Survey and border services need to watch roads, fires and floods far from any airfield. They want an unmanned twin-boom fixed-wing reconnaissance aircraft that a small crew brings by truck, launches from the ramp they already own, and recovers in an ordinary field to fly again. It works outdoors in rain and dust, and runs on petrol. Hours aloft will be agreed after the first flights; until then the buyer sets only the tankage.

The ramp's rocket booster has a 150 mm case and a pointed nose. It pushes with 15 kN through a 20 mm ball on its nose, and a pin through a 16 mm hole holds the aircraft back until release.

The maker is a small sheet-metal and machining shop. It lays no laminates, and the volume pays for no matched metal moulds.

| Item | Target or limit |
|---|---|
| Yearly volume | 40 |
| Take-off mass | 320 kg at most |
| Payload besides the camera | 35 kg in one place, 15 kg in a second |
| Top speed | 180 km/h |
| Pull-up | 3.8 g |
| Assembled | span 8.3 m, length 4.8 m, height 1.75 m at most |
| Longest packed unit | 4 m |
| Landing | at full take-off mass, no strip or net, no structural damage |
| Camera | day and thermal, turns endlessly, sees from horizon to straight down |
| Onboard supply | 28 V, 900 W |
| Fuel tankage | 75 litres at least |
| Works cost, without cameras | 85,000 euros |

# The design

**Coming down where there is no strip**

The landing shapes this aircraft more than the flying does, so I start there. Wheels lose at once. A 4.65 m² wing at a lift coefficient of 1.5 stalls at 27 m/s with 320 kg, and braking at 0.3 g then takes 27²/(2 × 2.94) = 124 m, without the approach. I choose a parachute and two sprung skids.

A 180 m² canopy with a drag coefficient of 1.8 carries ½ × 1.225 × 4² × 180 × 1.8 = 3.2 kN, which is 320 kg at 4 m/s. A canopy of 115 m² would be lighter to carry but sinks at 5 m/s, and the landing would then bring 4.4 kJ.

At 4 m/s the energy is 2.56 kJ, plus 0.42 kJ for the fall through the stroke. Two bought oil-gas struts of 14 kN close about 122 mm while the feet rise the 134 mm that bring the keel down: 2 × 14 × 0.122 × 0.8 = 2.7 kJ. That falls 0.25 kJ short, so the keel is the last bumper, and the feet must stand about 15 mm lower before release, so that the struts close further first. Full strut force on about 250 kg of dry aircraft is 28,000/(250 × 9.81) = 11.4 g, and this sizes most of the structure. Runners, stays and feet are 42CrMo4, quenched and tempered.

**Engine behind, camera in front**

A tractor engine would put propeller and exhaust ahead of the lenses. I put it behind, with the booms 1,400 mm apart. The booms lie 188 mm above the propeller's axis, so a 1,000 mm propeller clears each 90 mm boom by √(700² + 188²) − 45 − 500 = 180 mm. A 37 kW flat-four drives it directly at 5,200 rpm, which is 68 N m, with the tips at 272 m/s.

The booster sits under the tail of the pod and aims 29 degrees up, at the centre of gravity. It pushes on an 8 mm aluminium keel. Two tongues lead the thrust into a plate bonded under the lower longerons, and the booster's case passes more than 30 mm under the exhaust.

**A truss inside a plastic skin**

Without laminates, the pod's shell can't be the structure. Four 25 mm aluminium box longerons, seven laser-cut frames and riveted diagonals carry the loads. Sheet formed over one-sided tools gives the 3 mm shells: PET round the tanks, PPSU round the engine, polycarbonate elsewhere. At 40 aircraft a year and this cost aim, such tools win over matched moulds. Small fairings are sintered in PA12 and need no tool at all.

**Wings that go in a truck**

A one-piece 7.5 m wing fails the packing limit. I make a 1,520 mm centre wing and two outer wings on 7075 tongues. At 3.8 g each outer wing lifts 4,350 N at 1,258 mm from its joint. At the main tongue's first screw holes that leaves 5.3 kN m on 16,900 mm³, or 312 MPa. The centre spar, 35 × 90 × 6, sees 8.4 kN m at the pod's bolts, again about 310 MPa. 7075-T6 yields near 500; 6061-T6, at 276, would fail in both places.

The skins are 1.8 mm PET, bonded to foam liners that keep them from buckling and to webs that close two torsion cells.

Each boom with its share of the tail counts as 10 kg, so it pulls with 1,100 N in a landing. The boom tube sees at most 1,100 × 1,040/9,076 = 126 MPa. The two 8 mm ribs that carry it are 56 mm deep at the throat and reach about 190 MPa.

**One servo, nine times**

The cost aim makes me use a single sealed servo, 16 N m continuous and 27 N m peak, for every control surface, the throttle and the canopy's release. With a hinge coefficient of 0.01 per degree, at 50 m/s:

- an aileron needs about 14 N m at 20 degrees;
- a rudder needs about 12 N m at 25 degrees;
- the elevator needs about 19 N m at 25 degrees, which the servo gives only for a short time;
- a flap needs about 20 N m at 40 m/s. Its linkage multiplies the servo by at least 1.83, to 29 N m, but at 50 m/s full flap would need 31 N m, so it isn't allowed there.

The throttle needs far less than the servo gives; I accept that for one spare part.

**Letting the canopy go**

The opening shock is 4 g, or 12.5 kN. A steel link across the main spar takes it, with its toe under a pin and a curved finger through its heel. The finger's arm floats on its pivot, so the shock stays out of the servo. After touchdown the servo swings the finger clear, against a pull of about 2.4 kN by estimate. A dragged aircraft that slides pulls with less: at a friction of 0.6, 320 × 9.81 × 0.6 = 1.9 kN. One that has snagged may pull harder, and that release is to be tested. A wind of 4 m/s already pulls a snagged one with 3.2 kN, enough to drag the crew along, and one of 8 m/s with four times as much, so each leg of the bridle also needs a pyrotechnic cutter that is armed only after touchdown. That need is still missed. Where the cutters sit, how their firing leads outlast the opening shock and how the computer tells a touchdown from a slack bridle in the air have to be worked out: a cutter that fires too early drops the aircraft.

**Camera, fuel and wiring**

The camera ball lies mostly inside the belly and is lowered 150 mm for work. A lead screw with 250 N moves about 7 kg, and holds it in flight without a brake. A landing pulls on it with 7 × 11.4 × 9.81 = 783 N; unless the motor's bearing is rated for that, the raised turret needs a catch. Pan has a direct motor of 1.25 N m, tilt one of 0.75 N m. An imbalance of 2 kg at 10 mm asks 0.2 N m of the tilt motor; seal friction is to be measured. A slip ring lets the pan turn endlessly.

Two polyethylene tanks lie either side of the centre of gravity, so that burning fuel shifts it little. The rear one empties first; the front one's 32 kg, 260 mm ahead, then move it by 32 × 260/309 = 27 mm. They are piped in series to a pump with a header pot. A closed frame keeps their vapour from the electronics. The generator's heavy lead follows the right side of the pod, the computer's ignition lead the left; tail looms run inside the booms.

**Building and opening it**

The truss grows forward from the engine frame, bay by bay, and takes tanks, lower tray and turret while it is open. Shells close it. Then come skids, propeller, centre wing, booms, tail and outer wings. Most of the electronics sit under one hatch, the battery under the hood, below a lift-out tray. Ten 3.5 kg steel weights ride in the nose and come out as payload goes in.

**Check against the brief**

- Take-off mass, 320 kg: kept only by limiting fuel. My budget is 248 kg dry with turret and trim weights. Adding up the pieces gives about 277 kg, still to be weighed, which leaves 43 kg of fuel, about 58 litres. With the 75 litres asked for it would weigh 333 kg, and 348 kg with both payloads. So 28 kg must come out of the pieces, or the buyer must agree to part-filled tanks; that is open.
- Payload, 35 + 15 kg: both places exist; the trays are to be load-tested. By the same count, 28 kg is then left for fuel.
- Top speed: to be tested. 37 kW at 70% gives 520 N at 50 m/s, against a drag I put at 365 N.
- Pull-up: centre spar and tongues hold by calculation; the outer wings' folded spars are still to be calculated, and the bonded wing is to be tested.
- Assembled size: met, 7.50 × 4.27 × 1.57 m.
- Longest packed unit: met, the pod with its spinner at 3.46 m.
- Ramp: ball, pin and case fit; the 15 kN path is to be tested.
- Landing: missed in wind, where a snagged aircraft needs the bridle's cutters; otherwise to be tested, once the struts' missing 0.25 kJ is found. A touchdown more than about two degrees nose-up lands on the feet's bends, 157 mm behind the foot lugs, and runners and feet have yet to be sized for that. A turret left lowered would strike the ground. So would an upright propeller blade, which ends 112 mm above the soles while the pod sinks 134 mm; the engine's compression has to stop the propeller level, which is still to be tried. In a planned landing the computer raises the turret first, and fires the canopy when the lift's encoder shows it home: that takes 150/20 = 7.5 s, and at the opening's 4 g the lift would have to raise 7 × 4 × 9.81 = 275 N with its 250 N. If the encoder doesn't show it home after 15 s, the computer fires the canopy all the same: a jammed lift may cost the turret, but without the canopy the aircraft crashes.
- Camera: endless turning met, tilt met from straight down to 10 degrees above the horizon. Skids and keel hide part of the level view aft, so that view is missed. Will the buyer accept turning the aircraft to look there?
- Supply: met by calculation only at the generator's rated output. The regulator's 35 A at 28 V pass 980 W, where 32 A would pass 896 W and miss the aim by 4 W. At an efficiency of 90% it draws 900/0.9 = 1,000 W from the engine's generator, which gives 1,100 W. Its maker's curve has to show 1,000 W at cruising revs too, or it must be a larger one.
- Tankage: met, about 86 litres.
- Rain and dust: to be tested; servos and cameras are sealed, but the engine bay and the hood's rear lip are open to the air. The power board behind that lip needs a splash cover, which isn't in the model yet.
- Yearly volume and cost: not costed; a priced parts list and the shop's hours have to show 85,000 euros and 40 a year. One servo type, one-sided tools and laser-cut plate serve it.

One more miss and one trade-off are mine. With only the turret and trim weights aboard, I put the centre of gravity at 1,750 mm from the nose fuelled and 1,765 mm dry, up to 15 mm behind where I want it. After weighing, an eleventh trim weight must correct that. And the wing's skins and servo covers are PET, like the shells round the tanks. Spilt petrol can craze polycarbonate where the paint is damaged, and the skins close the wing's torsion cells, so a crack could bring the aircraft down on people. About 10.7 litres of sheet at 1.35 instead of 1.20 kg per litre cost me 1.6 kg, and their stiffness in hot sun is to be tested. The model that follows doesn't have the bridle's cutters yet, and it isn't released before they are in.

design.py (build123d, millimetres) builds the pieces and their assembly, and ends with product, the parts list, where each made piece names the folder of its shop programs. Its other words: bodies: what moves as one, the first standing still; joins: how the copies of a body hold; joints: a tree, each at 0 in the pose drawn; stops: copies that meet at the end of a range; loops: pins that close a linkage; couples: gears, screws, belts and cables; cables: drawn only; order: each copy with the way it comes from, and how far; show: about six seconds of the product at work; yearly: how many are made in a year; spec: the ratings, loads, sizes and flows of such a product; drives: what moves each axis; tools: tool points with their payload; balances: it walks, flies, swims or balances; unit: two parts of one bought reducer or screw. Part 1 of 6:

FILE: design.py
"""Twin-boom reconnaissance drone with a pusher propeller, parachute and skids. x aft from the nose, y to the right wing, z up from the skids."""
import math
from bisect import bisect
from collections import defaultdict, namedtuple
from contextlib import contextmanager
from functools import cache

from build123d import *


LENGTH, SPAN = 4273, 7500
BOND, SEAM, LAP = 0.15, 0.18, 0.3  # glue line; between the trimmed edges of two shells; gap under hood and lid
FOLD = 1.5  # inside radius of angles, in thicknesses
SIDES = (-1, 1)  # left, right
PITCH = {3: 0.5, 4: 0.7, 5: 0.8, 6: 1, 8: 1.25, 10: 1.5, 12: 1.75}
CLEAR = {3: 3.4, 4: 4.5, 5: 5.5, 6: 6.6, 8: 9, 10: 11, 12: 13}
PILOT = {3: 2.5, 4: 3.3, 5: 4.2, 6: 5, 8: 6.8, 10: 8.5, 12: 10.2}

# ---- Pod
SHELL = 3
PARTING, SHELL_DRAFT = 435, 0.045
POD_ROWS = [  # x, half width, bottom, top, widest line, fullness above and below it
    (0, 0, PARTING, PARTING, PARTING, 2, 2), (50, 104, 348, 560, PARTING, 2.1, 2.2), (120, 154, 308, 620, PARTING, 2.2, 2.3),
    (250, 203, 277, 682, PARTING, 2.3, 2.7), (400, 232, 264, 721, PARTING, 2.5, 3), (600, 250, 259, 749, PARTING, 2.6, 3.2),
    (900, 255, 259, 762, PARTING, 2.6, 3.3), (1500, 255, 263, 764, PARTING, 2.6, 3.3), (1900, 255, 264, 778, PARTING, 2.6, 3.3),
    (2260, 255, 270, 802, PARTING, 2.6, 3.2), (2560, 253, 286, 808, PARTING, 2.6, 3.1), (2750, 246, 318, 806, 470, 2.5, 2.8),
    (2950, 217, 375, 784, 535, 2.3, 2.4), (3110, 163, 442, 748, 585, 2.1, 2.1), (3180, 134, 470, 730, 598, 2, 2)]
CAP_X, JOINT_X, COWL_X, LIP_X, POD_END = 120, 1315, 2560, 3110, 3180
FRONT_BAY, REAR_BAY, SPIGOT = (CAP_X, JOINT_X), (JOINT_X + SEAM, COWL_X), 25
HOOD_X, HOOD_Z = (250, 980), 515
HOOD_RISE = [(100, 0), (200, 1), (400, 12), (700, 35), (990, 36), (1100, 36)]  # the rear lip stands off as an air outlet
HOOD_OPENING = [(280, 105), (480, 170), (930, 185)]
HATCH_X, HATCH_Z, HATCH_OPENING, HATCH_SCREWS = (985, 1310), 700, [(998, 150), (1296, 150)], [(1030, 52), (1265, 52)]  # over the avionics
HOOD_SCREWS = [(560, 26), (850, 21)]  # x, angle above the widest line
WING_OPENING = [(1495, 120), (1560, 172), (1700, 192), (1950, 192), (2263, 180)]
CHUTE_OPENING = [(2290, 152), (2375, 152), (2395, 176), (2435, 176), (2455, 152), (2540, 152)]  # wider at the pack's lugs
LID_X, LID_Z, LID_SCREW = (2270, 2556), 700, (2415, 45)
COWL_SCREWS, CHIN_SCREW, LIP_SCREWS = (10, 22, 42, 78), -3, (-45, 0, 40)  # angles above the widest line
COWL_TAB = (36, 48, 2)  # an oval finger tab round the cowl's lowest screw, across the seam
COOLING_HOLES = [(80, 2640, 77), (80, 2735, 77), (50, 3030, 72)]  # diameter, x, angle: two inlets under the ram scoop, an outlet under the airbox cover
SCOOP_HOLE, EXHAUST_GAP, PITOT_D = (40, 2745, -30), 35, 4.2
CSK_SINK = 0.3  # of the flush screws' heads
COVER_WASHER, COVER_SQUEEZE = (4.2, 11, 1.5), 0.3  # rubber, so that no screw crazes the polycarbonate
INSERT, INSERT_SINK = (5, 8), 0.3  # heat-set inserts M4 in printed pieces
STATIC_PORT, VENT_PORT, KILL_SWITCH = (290, 7), (1785, 6), (2776, -3)
FUEL_PORT, MASTER_SWITCH, SATELLITE_AERIAL = (2240, 6), (880, 5), (1400, 90)  # on the right side and on top
SERVICE_AT, SERVICE_COVER, SERVICE_SCREW, SERVICE_SOCKET = (1250, 520), (110, 56, 1.5), (45, 18), (24, 18)  # socket: diameter, distance from the middle
# Fairings: x, y and z of the middle, half width, half height
ROOT_FAIRING = [(570, 205, 312, 12, 9), (620, 208, 316, 36, 24), (720, 216, 326, 57, 46), (850, 226, 330, 80, 68), (985, 226, 334, 81, 76)]
SKID_FAIRING = [(1080, 218, 316, 12, 9), (1160, 218, 326, 34, 34), (1270, 218, 332, 42, 50), (1420, 218, 320, 38, 32), (1510, 218, 314, 36, 26)]
SIDE_SCOOP = [(2370, 228, 352, 12, 9), (2430, 228, 360, 28, 24), (2650, 215, 380, 44, 42), (2815, 196, 391, 52, 42)]
BOLT_FAIRING = [(1560, 204, 676, 14, 10), (1600, 204, 676, 28, 20), (1760, 206, 676, 30, 21), (1825, 206, 676, 18, 12)]
AIRBOX = [(2830, 0, 790, 50, 24), (2950, 0, 755, 92, 58), (3080, 0, 725, 104, 80), (3178, 0, 712, 92, 84)]
RAM_SCOOP = [(2585, 57, 804, 52, 64), (2680, 57, 802, 52, 56), (2770, 57, 797, 50, 36), (2825, 57, 792, 34, 14)]
ROOT_FAIRING_SCREWS, AIRBOX_SCREWS = [(670, -35), (830, -35)], [(2930, 80), (3068, 83)]
PRINT_WALL, PILLAR, PILLAR_FLOOR = 2.5, (13, 8.5), 4
ACROSS_BED = Rot(0, -45, 0)  # long printed pieces stand on the diagonal of the printer's room
BELLY_DOME_X, WHIP_X, WHIP_LEN = 1070, 1275, 180
KEEL = [(2160, 250), (2175, 175), (2260, 144), (2592, 197), (2600, 225), (2600, 270)]  # lower outline of the ventral blade
KEEL_T, KEEL_SCREWS, KEEL_BAR = 8, (2330, 2430), 16
KEEL_BARS = {"Keel bar": (35, 172, (70, 145)), "Keel heel": (268, 90, (15, 50))}  # start along the keel's edge, length, screws; the booster's seat lies between them
KEEL_TONGUES, KEEL_TONGUE, KEEL_TENON, KEEL_TENON_SCREW, BELLY_SLOT = (2240, 2512), 70, 30, 25, 10  # they reach through the belly to the thrust plate
BOOSTER_AT, BOOSTER_ANGLE, SPUR_X, HOLD_BACK = (2490, 169), 29, 2471, (2205, 205, 16)  # it aims at the centre of gravity, and a booster of 150 passes 30 under the exhaust
BOOSTER_SEAT, BOOSTER_FLOOR = (26, 22, 20), 6  # diameter, length, mouth of its cone
FEELER_D, FEELER_LEGS, FEELER_BEND, FEELER_R = 8, (55, 135), 22, 40

# ---- Frames, longerons and tanks
FRAME_T, PLY_T, ENGINE_FRAME_T, FIREWALL_T, COWL_RING_T = 5, 12, 6, 0.5, 12
TURRET_FRAME_X, MAIN_FRAME_X = 700, 1690
SADDLE_TOP = 692  # of the frames under the wing
LONGERON, LONGERON_WALL, LONGERON_Y = 25, 2, 165
UPPER_Z, UPPER_START, LOWER_Z, LOWER_START = 657.5, 610, 342.5, 300
BRACE_T, BRACE_W, BRACE_FOOT, BRACE_RIVETS, RIVET, RIVET_HOLE = 4, 30, 50, (13, 35), (6.4, 13.4, 9.3), 6.5  # rivet: body, head, set end
STOUT_BRACE_T = 10  # in the rear tank's bay, which the booster compresses
NUT_BAR, NUT_BAR_LEN = 20, 180
END_BAR_LEN, END_BAR_THREAD, END_BAR_PINS, END_BAR_ROOM = 150, 24, (2442, 2467), 28  # in the longerons' aft ends, for the engine frame's bolts; room: from the frame to the last brace
DRAG_RIVETS, DRAG_RING = (795, 820, 897, 922), 30
LOOM_Y, LOOM_Z, LOOM_HOLE = 80, 662, (84, 26)
BUSHING_D, SMALL_BUSHING_D, PLASTIC_GRIP, SHELF_REACH = 24, 14, 0.15, 150
NOSE_BAY, NOSE_DECK_HALF, NOSE_DECK_T, NOSE_DECK_ARM, NOSE_BOLT_X = (170, 350), 130, 12, 435, (315, 420)
TRIM_X, TRIM_WEIGHT, TRIM_COUNT, TRIM_BOLT = 260, (110, 205, 20), 10, (295, 40)
CRUSH_TUBE = {5: (10, 2.4), 8: (14, 2.5), 10: (16, 2.4)}  # by bolt: they keep box sections from closing under it
FIREWALL_HOLES = [(-190, 560), (190, 560), (193, 632)]
TANK_WIDTH, TANK_R, TANK_END_R, TANK_WALL, SUMP, TANK_GROOVE = 468, 50, 20, 3.5, (290, 53, 25), (48, 174, 9)  # sump: width, depth, radius; groove: width, y of its floor, radius
TANK_BEADS, TANK_BEAD, TANK_WELL = (-58, 58), (36, 24, 14), (80, 20, 16)  # across roof and ends, and in the floor: width, depth, radius
CLUNK, CLUNK_LIFT = (16, 26), 8
TANK_PORT, TANK_BARB, PAD, BUFFER, BUFFER_AT = 32, (34, 5, 20), (220, 20, 6), (160, 30, 10), (185, 470)
TRAY_T, TRAY_WIDTH, LOWER_TRAY_X, UPPER_TRAY_X, LOWER_BOLT_X, UPPER_BOLT_X = 4, 350, (962, 1302), (715, 885), (1020, 1285), (740, 860)
CHUTE_X, CHUTE, CHUTE_PLAY, BOX_T, BOX_HEIGHT, BOX_FLANGE = 2415, (236, 296, 410), 2, 1.5, 339, 15
CHUTE_LUG = (30, 173, 4)  # width, reach, thickness
THRUST_PLATE_T, THRUST_TENON = 6, 70
BOARD, BOARD_AT, BOARD_HOLES, STANDOFF = (170, 100, 2), (1085, 0), (160, 90), 10
PLUG_PITCH, PLUG_ROW = 18, 42
BOARD_PLUGS = {  # along the left and the right edge, from the front
    -1: ["turret", "lift", "left lamp", "left aileron", "left flap", "left rudder", "elevator", "kill switch"],
    1: ["computer", "radio", "right lamp", "right aileron", "right flap", "right rudder", "latch", "throttle"]}
END_PLUGS = {"battery": (76, -24), "regulator": (76, 0), "pump": (76, 24), "transponder": (-76, 0), "ground power": (-76, 25), "lift encoder": (-76, -22)}
UNITS = {  # length, width, height, x, y, deck: the lower tray, or the shelf under the hood
    "Battery": (100, 230, 150, 785, 0, 1), "Link radio": (230, 100, 110, 1147, 103, 0), "Regulator": (70, 100, 70, 1242, 0, 0),
    "Flight computer": (150, 100, 55, 1095, -103, 0), "Transponder": (70, 100, 45, 1242, -103, 0)}
PUMP_AT, PUMP = (72, 450), (100, 160, 68)

# ---- Wing and tail
Foil = namedtuple("Foil", "root tip span camber hinge")  # root and tip: leading edge, chord, thickness ratio
WING = Foil((1500, 760, 0.15), (1605, 435, 0.14), 2925, 0.012, 1950)
CENTRE = WING._replace(tip=WING.root)
FIN = Foil((3588, 627, 0.09), (3750, 412, 0.09), 658, 0, 3968)
TAILPLANE = Foil((3735, 455, 0.1), (3735, 455, 0.1), 671, 0, 3990)
SKIN, SKIN_GAP, TRAILING_EDGE = 1.8, 14, 3  # SKIN_GAP: from the skin's rear edge to the hinge line
WING_Z, CENTRE_HALF, DIHEDRAL, PANEL_START, TIP_LEN = 762, 760, 4.5, 5, 66
LAMP_X, LAMP, LAMP_SEAT, TIP_SWEEP = 1690, (56, 24, 15), 59, 90
SPAR_X, SPAR = 1720, (35, 90, 6)  # the centre wing's boxes
REAR_X, REAR = 1890, (25, 50, 2)
LUG, LUG_SCREW_Y = (25, 60, 70), 18  # behind the main spar, so that no bolt pierces its caps
WING_BOLT_X = (SPAR_X + SPAR[0] / 2 + LUG[0] / 2, REAR_X)
Channel = namedtuple("Channel", "thickness radius depth flange lean z")  # depth and flange at root and tip; the flanges lean with the skins
CHANNEL, WEB = Channel(2.5, 10, (110.6, 55.2), (44, 24), 2.5, 2.8), Channel(1.5, 3.5, (98, 41), (28, 20), 5.5, 1.7)  # of the outer wings
CAP_T, CAP_WIDTH, CAP_END = 4, (30, 8), 2000
CORE_WALL, CORE_X, CENTRE_CORE_X, PANEL_LAP_X, RIB_TAB, RIB_TAIL = 12, 1665, 1675, 1916, 16, 29
LINER, CENTRE_LINER = (12, 7), 18  # foam under the skins, which keeps them from buckling: at the outer wing's root and tip, and in the centre wing
TONGUE_T, TONGUE_IN, TONGUE_OUT, TONGUE_END, REAR_TONGUE_END = 20, 300, 480, 48, 24
TONGUE_BOLTS, TONGUE_LOCKS = [(s, k * z) for s, z in ((45, 14), (110, 14), (385, 10), (450, 10)) for k in SIDES], (210, 270)
TONGUE_HOLES = [(180, 28), (240, 28), (300, 24)]
REAR_TONGUE_IN, REAR_TONGUE_OUT, REAR_TONGUE_BOLTS, REAR_LOCK = 130, 140, [(45, 0), (120, 0)], 110
RIB_T, CENTRE_RIB_T, CENTRE_RIBS = 5, 6, (120, 199, 434)  # one on each side of the wing's bolts, where the tail's moment leaves the main spar
BOOM_RIB_T, BOOM_RIB_Y, BOOM_RIB_FOOT, BOOM_RIB_RISE, BOOM_RIB_R, BOOM_NOTCH = 8, 30, -36, (1901, 1935), 12, (84, 1922)  # its back rises through a notch in the skin, under the boom's nose
WING_RIBS = [(8, "hinge"), (345, "drive"), (700, "plain"), (1060, "hinge"), (1240, "hinge"), (1675, "drive"), (2050, "hinge"), (2430, "hinge"), (2800, "hinge"), (2920, "plain")]
FLAP_SPAN, AILERON_SPAN = (18, 1148), (1152, 2922)
FLAP_TUBE, AILERON_TUBE = (2, 1090), (1210, 2830)
WING_SERVO_X, CABLE_X, CABLE_Z, RISER_Y = 1820, 1857, -3, 70
LOOM_WAY, LAMP_WAY = 24, 12  # in the ribs, up to the aileron's servo and beyond it
BOOM_Y, BOOM_Z = 700, 800
SOCKET, SOCKET_X, RING_X, RING_T = (100, 3), (1965, 2380), (1972, 2066), 8
SOCKET_PIN, SOCKET_PIN_X, SOCKET_BORE, SPIGOT_IN, SPIGOT_OUT = 12, (1997, 2049), 94.6, 150, 80
BOOM, BOOM_X, BOOM_PIN_X = (90, 1.5), (SOCKET_X[1] + 2, 3422), (2280, 3370)
BOOM_BAND, BOOM_BAND_X = (93, 1.3), (2960, 3190)
TAIL_TUBE, TAIL_TUBE_X, SLEEVE_IN = (80, 1.5), (3480, 4235), 90
BOOM_NOSE_X, BOOM_TONGUE, BOOM_PIN, FIN_PIN = 1850, 56, 10, 6
CARRIER_X, CARRIER_SCREW_X, RUDDER_SERVO_Z = 3946, 4190, 21
FIN_Z, FIN_TOP, FIN_SPARS, FIN_SPAR, FIN_CABLE_X = 848, 1566, (3790, 3928), (20, 2), 3860
FIN_RIBS = [(0, "hinge"), (187, "block"), (322, "hinge"), (615, "hinge"), (653, "plain")]
FIN_BLOCK_T, FIN_SPAR_SEAT, FRONT_SPAR_TOP, RUDDER_SPAN = 20, 20.03, 327, (8, 664)
TAIL_Z, TAIL_SPAR, TAIL_SERVO_X, TAIL_CABLE_X = 1045, (25, 1.5), 3825, 3860
TAIL_HINGES, TAIL_RIBS, ELEVATOR_HALF, ELEVATOR_TUBE = (-560, -10, 555), (285, 668.5), (640, 582), 590
PLUG_NOSE, PLUG_SEAT = 14, 15  # the tailplane's pins, and their seats' distance from the fin's middle
Stub = namedtuple("Stub", "foil s up x length height width pegs eye bond", defaults=((), 0, BOND))  # bonded on a skin; up: 1 on top, -1 underneath; pegs: their distance and holes; bond: the glue line
TIP_SKID, WING_FOOT, TAIL_EYE = Stub(WING, 2800, -1, 1790, 60, 20, 10, (30, 8)), Stub(CENTRE, 745, -1, 2060, 28, 38, 16), Stub(TAILPLANE, 0, 1, 3950, 42, 27, 5, (20, 4), 18, 2 * BOND)
PEG_LEN, PEG_PLAY = 1.8, 0.2  # two pegs place a stub on its skin

# ---- Hinges, servos and links
TORQUE_TUBE, EYE_R, BUSH = (16, 1.5), 13, (16, 18, 12, 24)
SERVO, SERVO_NOSE, SERVO_HOLES, SERVO_HEX = (100, 34, 52), 17, [(x, y) for x in (24, 74) for y in (-11, 11)], 8
SERVO_BORES = [(x, y) for x in (34, 64) for y in (-11, 11)]  # right through its case
ARM_T, ARM_AT, SHORT_ARM, HORN_BORE = 8, 6.3, 50, 16.03
LONG_ARM, ARM_RAKE, LONG_HORN, FLAP_GAIN = 60, 12, 110, (1.83, 2.06)  # of the flaps; rake: aft, with the flap up; least and greatest leverage of the servo
COLLAR, WING_SPACER, BALL_SPACER_TUBE, STOP = (22, 2.9), (25, 6), (10, 2.4), (18, 2.9)  # tubes: diameter, wall
BALL_W, ROD_END_LEN, NOTCH_DEPTH = 8, 27, 16
HAND_HOLE, SERVO_COVER, SERVO_COVER_SCREW, COVER_R, COVER_LIFT = (84, 38), (134, 124), 53, {"wing": 2100, "tailplane": 1100}, 0.4
SKIN_NUT_SPIGOT = SKIN + COVER_LIFT + 0.1  # the cover is clamped on its end
RUDDER_LIFT, RUDDER_PIN_S = 10, FIN_RIBS[2][0] - 8.3  # with its pin out, a rudder lifts off the servo's shaft
FLAP_TRAVEL, AILERON_TRAVEL, ELEVATOR_TRAVEL, RUDDER_TRAVEL = 25, 20, 25, 25

# ---- Canopy latch
LATCH_Z, LATCH_T, LATCH_TAB, LATCH_TRAVEL = 775, 6, (1770, 1835), 60
# With the parachute out the centre of gravity lies at x = 1700 to 1725, as the fuel stands. The bridle's two legs are equal, and meet 1200 above the middle between their eyes,
# so the aircraft hangs level within two degrees.
FINGER_X, EYE_X, EYE_Z, EYE_D, EYE_RIM = 1754, (1668, 1754), 828, 12, 13
TOE_PIN, TOE_PIN_D, TOE, TOE_STEM, TOE_TILT = (1650, 800), 10, (7, 16), 24, 25  # toe: reach past the pin, depth; tilt: at which it slips out
FINGER_R, FINGER_W, FINGER_ANGLES, LOCK_ARM_AT, LOCK_FLOAT = 48, 12, (162, 220), 3, 1
LATCH_REACH, LATCH_REACH_ANGLE, LATCH_SHUT = 76, 125, -5  # from the lock arm's pivot to the servo's shaft
LATCH_ARM, LATCH_ARM_SHUT, LATCH_GAIN = 32, -10, (1.48, 1.83)  # least and greatest leverage of the servo on the lock arm
BRIDLE_LINK, CHEEK_T, CHEEK_GAP, CHEEK_HEAD, CHEEK_BEAM, HOOK = (8, 16, 15), 8, 8.8, (1772, 801), (722, 752), 16  # link: thickness, hole, radius
WELL_X, TOE_WELL_X = 1790, (1668, 1712)

# ---- Skids; y is the distance from the middle
SKID_ROOT, SKID_STAY, SKID_KNEE = (1005, 240, 298), (1672, 27, 247), (1612, 350, 20)
RUNNER, RUNNER_R, RUNNER_LEAD, RUNNER_END = (40, 3), 100, 90, 1830
FOOT, FOOT_START, FOOT_BEND_X, FOOT_TIP, FOOT_RISE, FOOT_SCREW_X = (33.7, 2.6), 1780, 1915, 80, 18, 1808
STRUT_TOP_Y, STRUT_TOP_Z, STRUT_PIN, STAY_PIN, LUG_T = 282, 590, (0, 47), (-44, 30), 12
STRUT_D, STRUT_ROD, STRUT_BODY, SKID_SWING = 40, 25, 330, 24  # the swing gives 155 at the foot, which leaves 50 under the turret; feeler and whip bend aside, and the keel is the bumper at its end
STAY, FORK, FORK_EYE, FORK_SLOT, FORK_SOCKET, SLOT = (20, 3), (30, 25, 58), 13, 24, 15, 12.4
FOOT_FORK_H, STAY_PITCH = 30, 40  # two pins hold the stay rigidly at its foot, so the runner cannot roll
PIN_D, PIN_LEN = 12, 40
BEAM_D, BEAM_END, ROOT_EYE, COLLAR_T, SHOULDER = 40, 18, 22.8, 6, 25
SADDLE_T, SADDLE_BACK, SADDLE_R, SADDLE_BOLT, ROOT_SADDLE_Y, STRUT_SADDLE_Y = 20, 38, 28, 15, 90, LONGERON_Y
STAY_BEAM, STAY_BEAM_BOLTS = (40, 25, 4, 264), (-88, -58, 58, 88)
STAY_BEAM_Z = 290

# ---- Engine and propeller
THRUST_Z, MOUNT_Y, MOUNT_Z = 612, 115, 95
ISOLATOR, MOUNT_HOLE, MOUNT_T, REBOUND = (50, 25), 22, 10, 23  # the engine's lugs lie between two rubber bushes on a through bolt
BAFFLE_X, BAFFLE_T, BAFFLE_GAP, BAFFLE_SCREWS = (2575, 2998), 1.5, 3, [(2692, 82), (2952, 82)]
CRANKCASE_R, FIN_R, HEAD_Y, PLUG_Y = 70, 52, 174, 190
SHIELD_X, SHIELD, SHIELD_Z, SHIELD_SCREW_X = (2625, 2920), (132, 57, 0.5), 388, (2780, 2880)
ENGINE_RPM = 5200  # the propeller takes the full 37 kW there, with its tips at 272 m/s
CYLINDER_X, EXHAUST_X, EXHAUST_D, EXHAUST_Z = (2770, 2885), 2690, 80, 205
EXHAUST_PORT, STUB_SLEEVE, STUB_SLEEVE_LEN = 62, (110, 1), 92  # the stub's end is shut and it blows aft, over the booster
THROTTLE_AT, THROTTLE_LINK, THROTTLE_FACE, THROTTLE_TRAVEL = (2850, 728), 165, -20, 75
FLANGE_X, BACK_PLATE_T, HUB_T, CRUSH_T, PROP_PCD, PROP_ANGLE = 3274, 10, 70, 12, 75, 3
BLADE = [(30, 70, 54, 80), (95, 62, 44, 62), (170, 84, 26, 46), (260, 88, 16, 33), (370, 72, 10, 24), (460, 52, 6, 20), (500, 40, 4, 18)]  # radius, chord, thickness, pitch angle
SPINNER_D, SPINNER_X, SPINNER_T, SPINNER_RIM, SPINNER_NOTCH = 186, (3272, 3458), 2, 16, (76, (3320, 3292))
BACK_PLATE_R, BACK_PLATE_TAP = SPINNER_D / 2 - SPINNER_T - BOND, 12
SPINNER_SCREWS = [k * angle for angle in (32, 71, 109, 148) for k in SIDES]  # round its rim, from a blade

# ---- Camera turret
TURRET_X, TURRET_Z, BALL_R, BALL_FACE, LIFT = 500, 305, 128, 100, 150
TURRET_HOLE, COLLAR_Z = 270, 234
CRADLE_HALF, CRADLE_T, CRADLE_TOP, CRADLE_LEN, BALL_HALF = 68, 4, 58, 80, 72
YOKE_HALF, YOKE_T, YOKE_R, YOKE_TOP, YOKE_W, YOKE_WAY_Z = 79, 5, 8, 147, 100, 120
BALL_SCREWS = [(x, z) for x in (-28, 28) for z in (-22, 28)]
COVER_SCREWS, COVER_SEAT, CAP_SCREW_Y, CAP_RIM_Z = [(-35, 80), (35, 80)], 5, 55, 40
CAMERAS, CAMERA_W, CAMERA_SCREW_X = {-1: (27, 56, 46), 1: (29, 62, 54)}, 50, 18  # day on the left, thermal on the right: y, body, window
TRUNNION_PILOT, TRUNNION_FLOAT = (16, 3.5), 0.5
HOUSING_PILOT, HOUSING_PCD, HOUSING_LEN, HOUSING_FLANGE, STACK_AT = 58, 86, 33, 6, 15
AXLE_D, BEARING, TRUNNION_PCD, PAN_PCD, PAN_PILOT = 40, (40, 52, 7), 26, 56, 30
CLIP_SPACER = (45, 1.5)  # it bears on the inner ring alone
MOTOR_D, PAN_STACK, TILT_STACK, ENCODER_T = 70, 18, 10, 8
CARRIAGE_Z, CARRIAGE_T, POST_LEN = 161, 6, 66  # from here on, from the ball's centre
GUIDE, GUIDE_D, GUIDE_BUSH, LEAD_X, POSTS = (100, 120), 12, (12, 14, 9, 20), 155, [(x, s * y) for x, y in ((66, 66), (138, 42)) for s in SIDES]
BRIDGE_Y, BRIDGE_T, SLIP_RING_PCD, CONTROLLER_X, CONTROLLER, NUT_PCD, STEPPER_HOLES = 36, 3, 35, 98, (44, 64, 14), 16, 31
LIFT_Z, LIFT_T, LIFT_W, LIFT_REACH, LIFT_BOLT, STOP_LEN = (-19, 269), 4, 274, 118, (115, 49), 25
LIFT_BOLTS = [(s * LIFT_BOLT[0], TURRET_Z + z) for s in SIDES for z in (LIFT_Z[0] + LIFT_BOLT[1], LIFT_Z[1] - LIFT_BOLT[1])]

X, Y, Z = Vector(1, 0, 0), Vector(0, 1, 0), Vector(0, 0, 1)
ON = (Align.CENTER, Align.CENTER, Align.MIN)
UNDER = (Align.CENTER, Align.CENTER, Align.MAX)


# ======== Shapes that many pieces share
def at(origin, z=Z, x=None):
    return Location(Plane(origin=Vector(origin), z_dir=Vector(z), x_dir=None if x is None else Vector(x)))


def polar(radius, degrees):
    return radius * math.cos(math.radians(degrees)), radius * math.sin(math.radians(degrees))


def ring_of(diameter, count, start=45):
    return [polar(diameter / 2, start + k * 360 / count) for k in range(count)]


def mix(pair, share):
    return pair[0] + (pair[1] - pair[0]) * share


def flowing(rows, x):
    """The row at x, on curves through the given rows that never overshoot."""
    rates = [[(v - u) / (b[0] - a[0]) for u, v in zip(a[1:], b[1:])] for a, b in zip(rows, rows[1:])]
    slopes = [rates[0], *([2 * p * q / (p + q) if p * q > 0 else 0 for p, q in zip(a, b)] for a, b in zip(rates, rates[1:])), rates[-1]]
    k = min(max(bisect([r[0] for r in rows], x) - 1, 0), len(rows) - 2)
    h = rows[k + 1][0] - rows[k][0]
    t = (x - rows[k][0]) / h
    return [(1 + 2 * t) * (1 - t) ** 2 * a + t * (1 - t) ** 2 * h * p + t * t * (3 - 2 * t) * b + t * t * (t - 1) * h * q
            for a, b, p, q in zip(rows[k][1:], rows[k + 1][1:], slopes[k], slopes[k + 1])]


def oval(degrees, fullness):
    c, s = polar(1, degrees)
    reach = (abs(c) ** fullness + abs(s) ** fullness) ** (-1 / fullness)
    return c * reach, s * reach


def curve(points):
    return Edge.make_spline([Vector(p) for p in points], parameters=list(range(len(points))))


def lines(*points):
    return [Edge.make_line(a, b) for a, b in zip(points, points[1:])]


def block(x, y, z):
    return Solid.make_box(x[1] - x[0], y[1] - y[0], z[1] - z[0], Plane((x[0], y[0], z[0])))


def rod(d, start, way, length):
    return Solid.make_cylinder(d / 2, length, Plane(origin=Vector(start), z_dir=Vector(way)))


def tapped(size, depth, start, way):
    """A blind thread with its deeper core hole."""
    return rod(size, start, way, depth).fuse(rod(PILOT[size], start, way, depth + 3 * PITCH[size]))


def turned(*profile):
    with BuildPart() as part:
        with BuildSketch(Plane.XZ):
            Polygon(*profile, align=None)
        revolve(axis=Axis.Z)
    return part.part


def stepped(steps, bores=(), lead=0.5):
    """A turned piece from (diameter, length) steps outside and inside, both from z = 0, with a lead-in on every outer corner."""
    def side(rows):
        z, points = 0, []
        for d, length in rows:
            ramp = bool(points) and abs(d / 2 - points[-1].X) < 0.1  # from a seat down to its lead
            points += [Vector(d / 2, z + ramp), Vector(d / 2, z + length)]
            z += length
        return points
    corners = side(steps) + side(bores or [(0, sum(length for _, length in steps))])[::-1]
    profile = []
    for a, b, c in zip(corners[-1:] + corners, corners, corners[1:] + corners[:1]):
        cut = min(lead, (b - a).length / 3, (c - b).length / 3)
        outer = (b - a).normalized().cross((c - b).normalized()).Z > 0.5 and b.X > 0
        profile += [b + (a - b).normalized() * cut, b + (c - b).normalized() * cut] if outer else [b]
    return turned(*((p.X, p.Y) for p in profile))


def tube(section, length, *holes):
    with BuildPart() as part:
        with BuildSketch():
            Circle(section[0] / 2)
            Circle(section[0] / 2 - section[1], mode=Mode.SUBTRACT)
        extrude(amount=length)
        for hole in holes:
            add(hole, mode=Mode.SUBTRACT)
    return part.part


def box_tube(w, h, wall, start, end, *holes):
    with BuildPart() as part:
        with BuildSketch(Plane.XY.offset(start)):
            Rectangle(w, h)
            Rectangle(w - 2 * wall, h - 2 * wall, mode=Mode.SUBTRACT)
        extrude(amount=end - start)
        for hole in holes:
            add(hole, mode=Mode.SUBTRACT)
    return part.part


def channel(outline, thickness, radius, height, lean=0):
    """Sheet folded up along the two sides of an outline that lie farthest from the x axis; outline: (x, half width) at both ends; lean: of the flanges toward each other."""
    (x0, w0), (x1, w1) = outline
    sides = lambda shapes: [shape for shape in shapes if abs(shape.center().Y) > 1]
    with BuildPart() as part:
        for level, mode in ((0, Mode.ADD), (thickness, Mode.SUBTRACT)):
            inset = level * math.tan(math.radians(45 + lean / 2))
            with BuildPart(mode=mode) as bar:
                with BuildSketch(Plane.XY.offset(level)):
                    Polygon((x0, inset - w0), (x1, inset - w1), (x1, w1 - inset), (x0, w0 - inset), align=None)
                extrude(amount=height)
                if lean:
                    draft(sides(bar.faces()), Plane.XY.offset(level), lean)
                fillet(sides(bar.edges().group_by(Axis.Z)[0]), radius + thickness - level)
    return part.part


def angle_sheet(length, height, thickness, width):
    """Sheet folded once: the outer corner lies on the y axis, the legs run along -x and +z."""
    with BuildPart() as part:
        with BuildSketch(Plane.XZ) as profile:
            Polygon((0, 0), (0, height), (-thickness, height), (-thickness, thickness), (-length, thickness), (-length, 0), align=None)
            for corner, radius in (((0, 0), (FOLD + 1) * thickness), ((-thickness, thickness), FOLD * thickness)):
                fillet(profile.vertices().sort_by_distance(corner)[0], radius)
        extrude(amount=width / 2, both=True)
    return part.part


def flat(*corners):
    with BuildSketch() as sketch:
        Polygon(*corners, align=None)
    return sketch.face()


def plate(outline, thickness, holes=()):
    """holes: x, y, diameter."""
    with BuildPart() as part:
        with BuildSketch():
            add(outline)
            for x, y, d in holes:
                with Locations((x, y)):
                    Circle(d / 2, mode=Mode.SUBTRACT)
        extrude(amount=thickness, dir=Z)
    return part.part


def hull(*circles):
    """The face that a band round circles (x, y, radius) encloses; they are listed anticlockwise."""
    def touch(a, b):
        run = Vector(b[0] - a[0], b[1] - a[1])
        way = math.degrees(math.atan2(run.Y, run.X) - math.acos((a[2] - b[2]) / run.length))
        return way, *(Vector(c[0], c[1]) + Vector(*polar(c[2], way)) for c in (a, b))
    runs = [touch(a, b) for a, b in zip(circles, circles[1:] + circles[:1])]
    edges = []
    for c, (w0, _, p), (w1, q, r) in zip(circles, runs[-1:] + runs, runs):
        middle = Vector(c[0], c[1]) + Vector(*polar(c[2], w0 + (w1 - w0) % 360 / 2))
        edges += [Edge.make_three_point_arc(p, middle, q), Edge.make_line(q, r)]
    return Face(Wire(edges))


def bent(section, points, radius):
    """Tube or rod (wall 0) along straights through points, with bends of one radius."""
    with BuildPart() as part:
        with BuildLine() as path:
            FilletPolyline(*points, radius=radius)
        with BuildSketch(Plane(origin=points[0], z_dir=Vector(points[1]) - Vector(points[0]))):
            Circle(section[0] / 2)
            if section[1]:
                Circle(section[0] / 2 - section[1], mode=Mode.SUBTRACT)
        sweep(path=path.wire())
    return part.part


# ======== Pod
NOSE_ROWS = [(math.sqrt(r[0]), *r[1:]) for r in POD_ROWS]  # over the root of x, which rounds the nose


@cache
def pod_row(x):
    return flowing(NOSE_ROWS, math.sqrt(x))


def pod_surface(x, angle, hood=False):
    half, bottom, top, mid, above, below = pod_row(x)
    upper = math.sin(math.radians(angle)) > 0
    c, s = oval(angle, above if upper else below)
    z = mid + s * (top - mid if upper else mid - bottom)
    shoulder = HOOD_Z + 70
    if hood and z > shoulder:
        z += flowing(HOOD_RISE, x)[0] * ((z - shoulder) / (top - shoulder)) ** 2
    draft = SHELL_DRAFT * abs(z - mid) * math.exp(-abs(z - mid) / 100) * min(max((COWL_X - x) / 80, 0), 1) ** 2  # beside the parting line
    return Vector(x, c * (half - draft * half / POD_ROWS[6][1]), z)


def pod_normal(x, angle, hood=False):
    along = pod_surface(x + 0.2, angle, hood) - pod_surface(x - 0.2, angle, hood)
    return (pod_surface(x, angle + 0.01, hood) - pod_surface(x, angle - 0.01, hood)).cross(along).normalized()


def pod_point(x, angle, off=0.0, hood=False):
    """The point of the section at x on the surface that lies off outside the pod's; angle 0 is the right side, 90 the top."""
    n = pod_normal(x, angle, hood)
    return pod_surface(x, angle, hood) + Vector(0, n.Y, n.Z) * (off / (1 - n.X ** 2))


def pod_arc(x, start, off, hood=False):
    points = [pod_point(x, start + k * 7.5, off, hood) for k in range(25)]
    for k in (0, -1):
        points[k] = Vector(x, points[k].Y, pod_row(x)[3]) if start % 180 == 0 else Vector(x, 0, points[k].Z)
    return points


def stations(x0, x1):
    count = max(round(1.98 * (math.sqrt(x1) - math.sqrt(x0))), round((x1 - x0) / (40 if x0 < LID_X[0] else 20)), 6)
    return [mix((math.sqrt(x0), math.sqrt(x1)), k / count) ** 2 for k in range(count + 1)]


def pod_half(x0, x1, start, outer, inner=None, hood=False, seam=0.0):
    """Half of the pod from the angle start on: a shell between two offsets, or solid."""
    wires = []
    for x in stations(x0, x1):
        a = pod_arc(x, start, outer, hood)
        if inner is None:
            wires.append(Wire([*lines(a[-1], a[0]), curve(a)]))
        else:
            b, inward = pod_arc(x, start, inner, hood), Vector(0, *polar(seam, start + 90))
            a, b = ([arc[0] + inward, *arc[1:-1], arc[-1] + inward] for arc in (a, b))
            wires.append(Wire([*lines(b[0], a[0]), curve(a), *lines(a[-1], b[-1]), curve(b[::-1])]))
    return Solid.make_loft(wires)


def pod_section(x, off):
    return Wire([curve(pod_arc(x, 0, off)), curve(pod_arc(x, 180, off))])


def pod_body(x0, x1, off):
    return Solid.make_loft([pod_section(x, off) for x in stations(x0, x1)])


def pod_spot(x, angle, side, off=0.0):
    """A point off the pod's surface on that side, and the way out there."""
    angle = angle if side > 0 else 180 - angle
    n = pod_normal(x, angle)
    return pod_surface(x, angle) + n * off, n


def pod_angle(x, z, off=0.0):
    """Where the upper half's surface, or one off it, is at that height."""
    low, high = 0, 90
    for _ in range(24):
        middle = (low + high) / 2
        low, high = (middle, high) if pod_point(x, middle, off).Z < z else (low, middle)
    return low


def belly(x):
    return Vector(x, 0, pod_row(x)[1])


def opening(half_outline, radius):
    with BuildSketch(Plane.XY.offset(PARTING + 60)) as sketch:
        Polygon(*[(x, -y) for x, y in half_outline], *half_outline[::-1], align=None)
        fillet(sketch.vertices(), radius)
    return sketch.sketch


Bore = namedtuple("Bore", "d at way depth sink", defaults=(0,))  # a drilled hole; sink: its countersink's diameter at "at"


def through(d, spot, reach=8):
    return Bore(d, spot[0] + spot[1] * reach, -spot[1], 2 * reach + SHELL)


def flush(spot):
    return Bore(CLEAR[4], spot[0], -spot[1], 2 * SHELL, 8.96 + 2 * CSK_SINK)


def drilled(shape, bores):
    with BuildPart() as part:
        add(shape)
        for b in bores:
            sunk = b.sink and turned((0, -2), (b.sink / 2 + 2, -2), (b.d / 2, (b.sink - b.d) / 2), (b.d / 2, b.depth), (0, b.depth))
            add(at(b.at, b.way) * sunk if sunk else rod(b.d, b.at, b.way, b.depth), mode=Mode.SUBTRACT)
    return part.part


def ring_spot(angle, side):
    point, n = pod_spot(COWL_RING_X + COWL_RING_T / 2, angle, side)
    return point, Vector(0, n.Y, n.Z).normalized()


def hood_spots(off):
    return [pod_spot(x, angle, s, off) for x, angle in HOOD_SCREWS for s in SIDES]


def hatch_spots(off):
    return [pod_spot(x, angle, s, off) for x, angle in HATCH_SCREWS for s in SIDES]


def lid_spots(off):
    return [pod_spot(*LID_SCREW, s, off) for s in SIDES]


def lip_spots(side):
    return [pod_spot(LIP_X - SPIGOT / 2, angle, side) for angle in LIP_SCREWS]


def cowl_spots(side):
    return [ring_spot(angle, side) for angle in COWL_SCREWS] + lip_spots(side)


def keel_spots():
    return [pod_spot(x, -90, 1) for x in KEEL_SCREWS]


def fairing_spots(screws, side, off=0.0):
    return [pod_spot(x, angle, side, off) for x, angle in screws]


def service_spot(dx, dz, off=0.0):
    x, z = SERVICE_AT[0] + dx, SERVICE_AT[1] + dz
    return pod_spot(x, pod_angle(x, z), -1, off)


def service_screw_spots(off):
    return [service_spot(i * SERVICE_SCREW[0], k * SERVICE_SCREW[1], off) for i in SIDES for k in SIDES]


def service_socket_spots():
    """For ground power, and for the plug that arms the parachute's extractor."""
    return [service_spot(k * SERVICE_SOCKET[1], 0) for k in SIDES]


def beam_bores(middle):
    return [Bore(BEAM_D + 5, middle + Y * (s * 270), Y * -s, 270) for s in SIDES]


def belly_bore(d, x):
    return Bore(d, belly(x) - Z * 15, Z, 50)


def front_belly_bores():
    return [belly_bore(20.5, BELLY_DOME_X), belly_bore(12.2, WHIP_X), *beam_bores(ROOT_BEAM), *(through(8.2, spot) for s in SIDES for spot in fairing_spots(ROOT_FAIRING_SCREWS, s))]


def rear_belly_bores():
    return [through(CLEAR[4], spot) for spot in keel_spots()]


TURRET_WELL, STAY_WELL, EXHAUST_WELL = belly_bore(TURRET_HOLE, TURRET_X), belly_bore(104, SKID_STAY[0] + 6), belly_bore(EXHAUST_D + 2 * EXHAUST_GAP, EXHAUST_X)


def front_bores():
    return [*(through(8.2, spot) for spot in hood_spots(0) + hatch_spots(0) + service_screw_spots(0)), *(through(10.2, pod_spot(*STATIC_PORT, s)) for s in SIDES),
            *(through(SERVICE_SOCKET[0], spot) for spot in service_socket_spots()), through(22.5, pod_spot(*MASTER_SWITCH, 1))]


def middle_bores():
    return [*(through(8.2, spot) for spot in lid_spots(0)), through(20.5, pod_spot(*VENT_PORT, -1)), through(20.5, pod_spot(*FUEL_PORT, 1)),
            through(12.2, pod_spot(*SATELLITE_AERIAL, 1)), *beam_bores(STRUT_BEAM)]


def cowl_bores(side):
    switch = [through(22.5, pod_spot(*KILL_SWITCH, side))] if side < 0 else []
    return [*(through(CLEAR[4], spot, 3) for spot in cowl_spots(side)), *(through(8.2, spot) for spot in fairing_spots(AIRBOX_SCREWS, side)), *switch, *(air_hole(hole, side) for hole in COOLING_HOLES)]


def air_hole(hole, side):
    return through(hole[0], pod_spot(*hole[1:], side), 12)


def chin_bores():
    return [bore for s in SIDES for bore in (air_hole(SCOOP_HOLE, s), through(CLEAR[4], ring_spot(CHIN_SCREW, s), 3))]


def hood_bores():
    return [through(CLEAR[4], spot, 3) for spot in hood_spots(LAP + SHELL)]


def hatch_bores():
    return [through(CLEAR[4], spot, 3) for spot in hatch_spots(LAP + SHELL)]


def lid_bores():
    return [*map(flush, lid_spots(LAP + SHELL)), Bore(16, Vector(LID_X[0] + 50, 0, 830), -Z, 40)]  # the last lets the bridle in


def above(z):
    return block((-10, 3300), (-300, 300), (z, 900))


def make_front_belly():
    return drilled(pod_half(*FRONT_BAY, 180, 0, -SHELL, seam=SEAM), [TURRET_WELL, *front_belly_bores()])


def make_rear_belly():
    """The belly is in two lengths."""
    with BuildPart() as shell:
        add(drilled(pod_half(*REAR_BAY, 180, 0, -SHELL, seam=SEAM), [STAY_WELL, *rear_belly_bores()]))
        with BuildSketch(Plane.XY.offset(LOWER_Z)):
            with Locations([(x, 0) for x in KEEL_TONGUES]):
                SlotCenterToCenter(KEEL_TONGUE, BELLY_SLOT)
        extrude(amount=-100, mode=Mode.SUBTRACT)
    return shell.part


def front_openings():
    return [opening(HOOD_OPENING, 60), opening(HATCH_OPENING, 20)]


def deck_openings():
    return [opening(outline, 12) for outline in (WING_OPENING, CHUTE_OPENING)]


def make_front_shell():
    with BuildPart() as shell:
        add(drilled(pod_half(*FRONT_BAY, 0, 0, -SHELL), front_bores()))
        for outline in front_openings():
            extrude(outline, amount=400, dir=Z, mode=Mode.SUBTRACT)
    return shell.part


def make_middle_shell():
    with BuildPart() as shell:
        add(drilled(pod_half(*REAR_BAY, 0, 0, -SHELL), middle_bores()))
        for outline in deck_openings():
            extrude(outline, amount=400, dir=Z, mode=Mode.SUBTRACT)
    return shell.part


def make_hood():
    return drilled(pod_half(*HOOD_X, 0, LAP + SHELL, LAP, hood=True) & above(HOOD_Z), hood_bores())


def make_avionics_hatch():
    return drilled(pod_half(*HATCH_X, 0, LAP + SHELL, LAP) & above(HATCH_Z), hatch_bores())


def make_parachute_lid():
    return drilled(pod_half(*LID_X, 0, LAP + SHELL, LAP) & above(LID_Z), lid_bores())


def cowl_side(side):
    return drilled(pod_half(COWL_X + 0.5, LIP_X, -90 * side, 0, -SHELL, seam=SEAM) & above(PARTING + 0.5), cowl_bores(side))


def make_left_cowl():
    return cowl_side(-1)


def make_right_cowl():
    return cowl_side(1)


def make_cowl_chin():
    return drilled(pod_half(COWL_X + 0.5, LIP_X, 180, 0, -SHELL) - above(PARTING), [EXHAUST_WELL, *chin_bores()])


def make_nose_cap():
    with BuildPart() as cap:
        add(pod_body(0.5, CAP_X - BOND, 0))
        add(pod_body(CAP_X - 5, CAP_X + SPIGOT, -SHELL - 2 * LAP))
        add(pod_body(12, CAP_X + SPIGOT + 2, -2 * SHELL - LAP), mode=Mode.SUBTRACT)
        add(rod(PITOT_D, (0, 0, PARTING), X, 20), mode=Mode.SUBTRACT)
    return cap.part


def make_cowl_lip():
    with BuildPart() as lip:
        add(pod_body(LIP_X + 0.5, POD_END, 0))
        add(pod_body(LIP_X - SPIGOT, LIP_X + 5, -SHELL - LAP))
        add(Solid.make_loft([pod_section(x, off) for x, off in ((LIP_X - SPIGOT - 1, -13), (LIP_X, -12), (LIP_X + 35, -7), (POD_END + 1, -5))], ruled=True), mode=Mode.SUBTRACT)
        for point, n in lip_spots(-1) + lip_spots(1):
            add(rod(INSERT[0], point, -n, 20), mode=Mode.SUBTRACT)
    return lip.part


def blister(rows, wall=0.0, mouth=None):
    ends = {None: (8 * wall, -wall), "aft": (8 * wall, 1), "front": (-1, -8 * wall)}[mouth if wall else None]
    x0, x1 = rows[0][0] + ends[0], rows[-1][0] + ends[1]
    wires = []
    for k in range(11):
        x = mix((x0, x1), k / 10)
        y, z, w, h = flowing(rows, x)
        points = [Vector(x, y + (w - wall) * c, z + (h - wall) * s) for c, s in (oval(180 + 15 * i, 2.7) for i in range(24))]
        wires.append(Wire([Edge.make_spline(points, periodic=True, parameters=list(range(25)))]))
    return Solid.make_loft(wires)


def fairing(rows, *spans, mouth=None, gap=BOND, spots=()):
    """spots: point and way out of each screw, which stands in a hollow pillar."""
    with BuildPart() as part:
        add(blister(rows))
        add(blister(rows, PRINT_WALL, mouth), mode=Mode.SUBTRACT)
        for point, n in spots:
            add(rod(PILLAR[0], point - n * 5, n, 120) & blister(rows, PRINT_WALL / 2, mouth))
        for span in spans or [(rows[0][0] - 20, min(rows[-1][0] + 20, POD_END + 2))]:
            add(pod_body(*span, gap), mode=Mode.SUBTRACT)
        for point, n in spots:
            add(rod(CLEAR[4], point - n, n, 10), mode=Mode.SUBTRACT)
            add(rod(PILLAR[1], point + n * PILLAR_FLOOR, n, 120), mode=Mode.SUBTRACT)
    return max(part.solids(), key=lambda s: s.volume)


def handed(shape, side, lie=Location()):
    with BuildPart() as part:
        add(lie * (shape if side > 0 else shape.mirror(Plane.XZ)))
    return part.part


def make_root_fairing(side):
    x = ROOT_FAIRING[-1][0]
    notch = block((x - 12, x + 1), (150, SKID_ROOT[1] + 36), (SKID_ROOT[2] - 27, SKID_ROOT[2] + 29))  # for the runner
    body = fairing(ROOT_FAIRING, spots=fairing_spots(ROOT_FAIRING_SCREWS, 1))
    return handed(max((body - notch).solids(), key=lambda s: s.volume), side, ACROSS_BED)


def make_skid_fairing(side):
    return handed(fairing(SKID_FAIRING), side, ACROSS_BED)


def make_side_scoop(side):
    """Open aft: it draws air from round the silencer."""
    return handed(fairing(SIDE_SCOOP, REAR_BAY, (COWL_X - 0.5, LIP_X), mouth="aft"), side, ACROSS_BED)


def make_bolt_fairing(side):
    return handed(fairing(BOLT_FAIRING), side)


def make_airbox_cover():
    return handed(fairing(AIRBOX, mouth="aft", gap=BOND + 0.07, spots=[spot for s in SIDES for spot in fairing_spots(AIRBOX_SCREWS, s)]), 1)

def make_ram_scoop(side):
    """Open forward: it fills the room above the baffles."""
    return handed(fairing(RAM_SCOOP, mouth="front"), side)


def service_cover_bores():
    return [through(CLEAR[4], spot, 3) for spot in service_screw_spots(BOND + SERVICE_COVER[2])]


def make_service_cover():
    (x, z), (length, height, thickness) = SERVICE_AT, SERVICE_COVER
    with BuildPart() as cover:
        with BuildSketch(Plane.XZ.offset(200)):
            with Locations((x, z)):
                RectangleRounded(length, height, 10)
        extrude(amount=100)
        add(pod_half(x - 70, x + 70, 0, BOND + thickness, BOND), mode=Mode.INTERSECT)
    return drilled(cover.part, service_cover_bores())


def make_cowl_tab(side):
    (point, n), (length, height, thickness) = ring_spot(COWL_SCREWS[0], 1), COWL_TAB
    with BuildPart() as tab:
        with BuildSketch(Plane(point, X, n)):
            SlotOverall(height, length, rotation=90)
            Circle(COVER_WASHER[1] / 2 + 1, mode=Mode.SUBTRACT)
        extrude(amount=10, both=True)
        add(pod_half(point.X - length, point.X + length, 0, thickness), mode=Mode.INTERSECT)
        add(pod_half(COWL_X - 1, LIP_X, -90, BOND), mode=Mode.SUBTRACT)
        add(pod_half(*REAR_BAY, 0, LAP), mode=Mode.SUBTRACT)
    return handed(tab.part, side)


def make_turret_collar():
    inner, outer = BALL_R + 3, TURRET_HOLE / 2 + 16
    with BuildPart() as collar:
        add(Pos(TURRET_X, 0, COLLAR_Z) * turned((inner, 0), (inner + 6, 0), (outer, 26), (outer, 55), (inner, 55)))
        add(pod_half(TURRET_X - 200, TURRET_X + 200, 180, BOND), mode=Mode.SUBTRACT)
    return collar.part


def make_anchor_nut(flange, spigot):
    """Bonded into a shell or skin from inside, for a cover's screw."""
    return stepped([(flange, 5), (8, spigot)], [(4, 5 + spigot)], 0.3)


def trim_bolts():
    return [(TRIM_BOLT[0], s * TRIM_BOLT[1]) for s in SIDES]


def make_nose_deck():
    """Its arms lie on the lower longerons, either side of the turret. With eight M5 holes for the payload."""
    side, inner = LONGERON_Y + LONGERON / 2 - 1, BALL_R + 4
    edge = [(NOSE_BAY[0], NOSE_DECK_HALF), (LOWER_START, side), (NOSE_DECK_ARM, side), (NOSE_DECK_ARM, inner), (NOSE_BAY[1], inner / 2)]
    with BuildSketch() as outline:
        Polygon(*[(x, -y) for x, y in edge], *edge[::-1], align=None)
        fillet(outline.vertices(), 10)
    payload = [(mix(NOSE_BAY, share), y, 5) for share in (0.1, 0.9) for y in (-80, -30, 30, 80)]
    return plate(outline.sketch, NOSE_DECK_T, [*payload, *((*p, 10) for p in trim_bolts()), *((x, s * LONGERON_Y, CLEAR[5]) for x in NOSE_BOLT_X for s in SIDES)])


def make_trim_weight():
    """Stands in for 3.5 kg of payload."""
    with BuildSketch() as outline:
        with Locations((TRIM_X, 0)):
            RectangleRounded(*TRIM_WEIGHT[:2], 15)
    return plate(outline.sketch, TRIM_WEIGHT[2], [(*p, CLEAR[10]) for p in trim_bolts()])


def keel_bar_place(name):
    a, b = (Vector(x, 0, z) for x, z in KEEL[2:4])
    way = (b - a).normalized()
    return at(a + way * KEEL_BARS[name][0] + Y.cross(way) * (KEEL_BAR / 2), way, Y.cross(way))


BOOSTER = at((BOOSTER_AT[0], 0, BOOSTER_AT[1]), X.rotate(Axis.Y, BOOSTER_ANGLE), Y)  # z points at the booster
THRUST_PLATE_Z = LOWER_Z - LONGERON / 2 - THRUST_PLATE_T


def keel_tenon_screws():
    return [x + k * KEEL_TENON_SCREW for x in KEEL_TONGUES for k in SIDES]


def make_keel():
    """The booster pushes on its spur, and a shear pin through the hole at its front holds the aircraft back on the ramp."""
    top = [(x, pod_row(x)[1] - BOND) for x in (mix((COWL_X - 5, KEEL[0][0]), k / 6) for k in range(7))]
    low, high = ((p.X, p.Z) for p in ((BOOSTER * Pos(0, y)).position for y in (1 - BOOSTER_SEAT[0] / 2, BOOSTER_SEAT[0])))
    lying = Location(Plane.XZ.offset(-KEEL_T / 2)).inverse()
    with BuildPart() as keel:
        with BuildSketch() as outline:
            add(Face(Wire([*lines(top[-1], *KEEL, top[0]), curve(top)])))
            fillet([v for v in outline.vertices() if v.Y < 180], 50)
            Polygon((SPUR_X, high[1]), (SPUR_X, low[1] + 4), low, high, align=None)
            with Locations([(x, THRUST_PLATE_Z) for x in KEEL_TONGUES]):
                Rectangle(KEEL_TONGUE, 80, align=(Align.CENTER, Align.MAX))
                Rectangle(KEEL_TENON, 2 * (THRUST_PLATE_T - 0.5))
            with Locations(HOLD_BACK[:2]):
                Circle(HOLD_BACK[2] / 2, mode=Mode.SUBTRACT)
        extrude(amount=KEEL_T)
        for point, n in keel_spots():
            add(lying * tapped(4, 13, point - n, n), mode=Mode.SUBTRACT)
        for x in keel_tenon_screws():
            add(lying * tapped(4, 13, (x, 0, THRUST_PLATE_Z), -Z), mode=Mode.SUBTRACT)
        for name, (_, _, spots) in KEEL_BARS.items():
            for z in spots:
                add(lying * keel_bar_place(name) * tapped(4, 13, (1 - KEEL_BAR / 2, 0, z), -X), mode=Mode.SUBTRACT)
        add(lying * BOOSTER * tapped(4, 13, (0, 0, 0), -Z), mode=Mode.SUBTRACT)
    return keel.part


def make_booster_seat():
    """The ball of 20 mm on the booster's nose lies in its cone and drops out when the booster is spent"""
    d, length, mouth = BOOSTER_SEAT
    r, key = d / 2, 4
    return turned((CLEAR[4] / 2, 0), (r - 0.5, 0), (r, 0.5), (r, length - 0.5), (r - 0.5, length), (mouth / 2, length), (key, length - mouth / 2 + key), (key, BOOSTER_FLOOR), (CLEAR[4] / 2, BOOSTER_FLOOR))


def rubbing_bar(name, *holes):
    _, length, spots = KEEL_BARS[name]
    with BuildPart() as bar:
        Box(KEEL_BAR, KEEL_BAR, length, align=ON)
        for hole in (*holes, *(rod(CLEAR[4], (KEEL_BAR, 0, z), -X, 2 * KEEL_BAR) for z in spots)):
            add(hole, mode=Mode.SUBTRACT)
    return bar.part


def make_keel_bar():
    return rubbing_bar("Keel bar", rod(FEELER_D + 0.1, (0, 0, 0), Z, 32))


def make_keel_heel():
    return rubbing_bar("Keel heel")


def feeler_path():
    back, out = polar(FEELER_LEGS[1], FEELER_BEND)
    return [(0, 0, 30), (0, 0, 30 - FEELER_LEGS[0]), (out, 0, 30 - FEELER_LEGS[0] - back)]


def make_feeler():
    """Nylon, which bends aside on landing."""
    return bent((FEELER_D, 0), feeler_path(), FEELER_R)


# ======== Skid geometry, given for the right side
def sided(point, side):
    point = Vector(point)
    return Vector(point.X, side * point.Y, point.Z)


SKID_AXIS = (Vector(SKID_STAY) - Vector(SKID_ROOT)).normalized()
SKID_OUT = Z.cross(SKID_AXIS).normalized()
SKID_UP = SKID_AXIS.cross(SKID_OUT)
BEAM_UP = SKID_AXIS.cross(Y).normalized()  # square to the axes of both skids


def in_skid_plane(y, z):
    """The point at y and z in the plane in which stay and strut swing."""
    x0, y0, z0 = SKID_STAY
    return Vector(x0 - (SKID_AXIS.Y * (y - y0) + SKID_AXIS.Z * (z - z0)) / SKID_AXIS.X, y, z)


FOOT_AT, STRUT_TOP = in_skid_plane(*SKID_KNEE[1:]), in_skid_plane(STRUT_TOP_Y, STRUT_TOP_Z)
STRUT_FOOT, STAY_FOOT = (FOOT_AT + SKID_OUT * u + SKID_UP * v for u, v in (STRUT_PIN, STAY_PIN))
STRUT_LEN, STAY_LEN = (STRUT_TOP - STRUT_FOOT).length, (STAY_FOOT - Vector(SKID_STAY)).length
STAY_WAY = (Vector(SKID_STAY) - STAY_FOOT).normalized()
INNER_STAY_PIN = (STAY_PIN[0] + STAY_PITCH * STAY_WAY.dot(SKID_OUT), STAY_PIN[1] + STAY_PITCH * STAY_WAY.dot(SKID_UP))
RUNNER_START = Vector(SKID_ROOT) - SKID_AXIS * RUNNER_LEAD
ROOT_PIVOT = RUNNER_START - SKID_AXIS * (COLLAR_T + SHOULDER / 2)
ROOT_BEAM, STRUT_BEAM = sided(ROOT_PIVOT, 0), sided(STRUT_TOP, 0)
STRUT_STROKE = STRUT_LEN - (STRUT_TOP - Vector(SKID_STAY) - (STRUT_FOOT - Vector(SKID_STAY)).rotate(Axis((0, 0, 0), SKID_AXIS), SKID_SWING)).length
SKID_FRAME_X, STRUT_FRAME_X = ROOT_BEAM.X + SADDLE_BACK, STRUT_BEAM.X + SADDLE_BACK
ENGINE_FRAME_X, COWL_RING_X = COWL_X - ENGINE_FRAME_T, COWL_X + FIREWALL_T
MOUNTS = [(s * MOUNT_Y, THRUST_Z + k * MOUNT_Z) for s in SIDES for k in SIDES]
BRACKET_BOLTS = [(THROTTLE_FACE + 28, THROTTLE_AT[1] + k * 13) for k in SIDES]
PUMP_BOLTS = [(PUMP_AT[0] + s * (PUMP[0] / 2 + 12), PUMP_AT[1]) for s in SIDES]
TANK_BAY, TRUSS_DEPTH, TRUSS_Z, BRACE_Y = MAIN_FRAME_X - JOINT_X - PLY_T / 2, UPPER_Z - LOWER_Z, (UPPER_Z + LOWER_Z) / 2, LONGERON_Y + LONGERON / 2
TANK_FRAME_X = STRUT_FRAME_X + FRAME_T + TANK_BAY
TANK_X = (MAIN_FRAME_X - TANK_BAY / 2, TANK_FRAME_X - TANK_BAY / 2)
TANK = (TANK_BAY - 2 * BUFFER[2], TANK_WIDTH, TRUSS_DEPTH - LONGERON - 2 * PAD[2])
Bay = namedtuple("Bay", "piece front rear rise thickness", defaults=(BRACE_T,))  # rise: 1 where the brace climbs aft, -1 where it falls; landing stretches them all
BAYS = {
    "nose": Bay("Long brace", TURRET_FRAME_X - TANK_BAY, TURRET_FRAME_X, 1), "hood": Bay("Hood brace", TURRET_FRAME_X + FRAME_T, SKID_FRAME_X, 1),
    "avionics": Bay("Avionics brace", SKID_FRAME_X + FRAME_T, JOINT_X - PLY_T / 2, 1), "front tank": Bay("Long brace", MAIN_FRAME_X - TANK_BAY, MAIN_FRAME_X, 1),
    "strut": Bay("Shear panel", MAIN_FRAME_X + FRAME_T, STRUT_FRAME_X, 0), "rear tank": Bay("Stout brace", TANK_FRAME_X - TANK_BAY, TANK_FRAME_X, -1, STOUT_BRACE_T),
    "parachute": Bay("Parachute brace", TANK_FRAME_X + PLY_T, ENGINE_FRAME_X - END_BAR_ROOM, -1)}
LONGERONS = [(s * LONGERON_Y, z) for s in SIDES for z in (LOWER_Z, UPPER_Z)]
BAR_LIFT = (LONGERON - NUT_BAR) / 2 - LONGERON_WALL  # a bar inside a longeron lies against its upper wall


# ======== Frames; each lies flat with the pod's y along x and its z along y
def frame_outline(x, thickness, off=-SHELL - BOND):
    middle = Vector(0, 0, pod_row(x)[3])
    arcs = [[min(pair, key=lambda p: math.hypot(p.Y, p.Z - middle.Z)) for pair in zip(pod_arc(x, start, off), pod_arc(x + thickness, start, off))] for start in (0, 180)]
    arcs[1][0], arcs[1][-1] = arcs[0][-1], arcs[0][0]
    return Face(Wire([curve([(p.Y, p.Z) for p in arc]) for arc in arcs]))
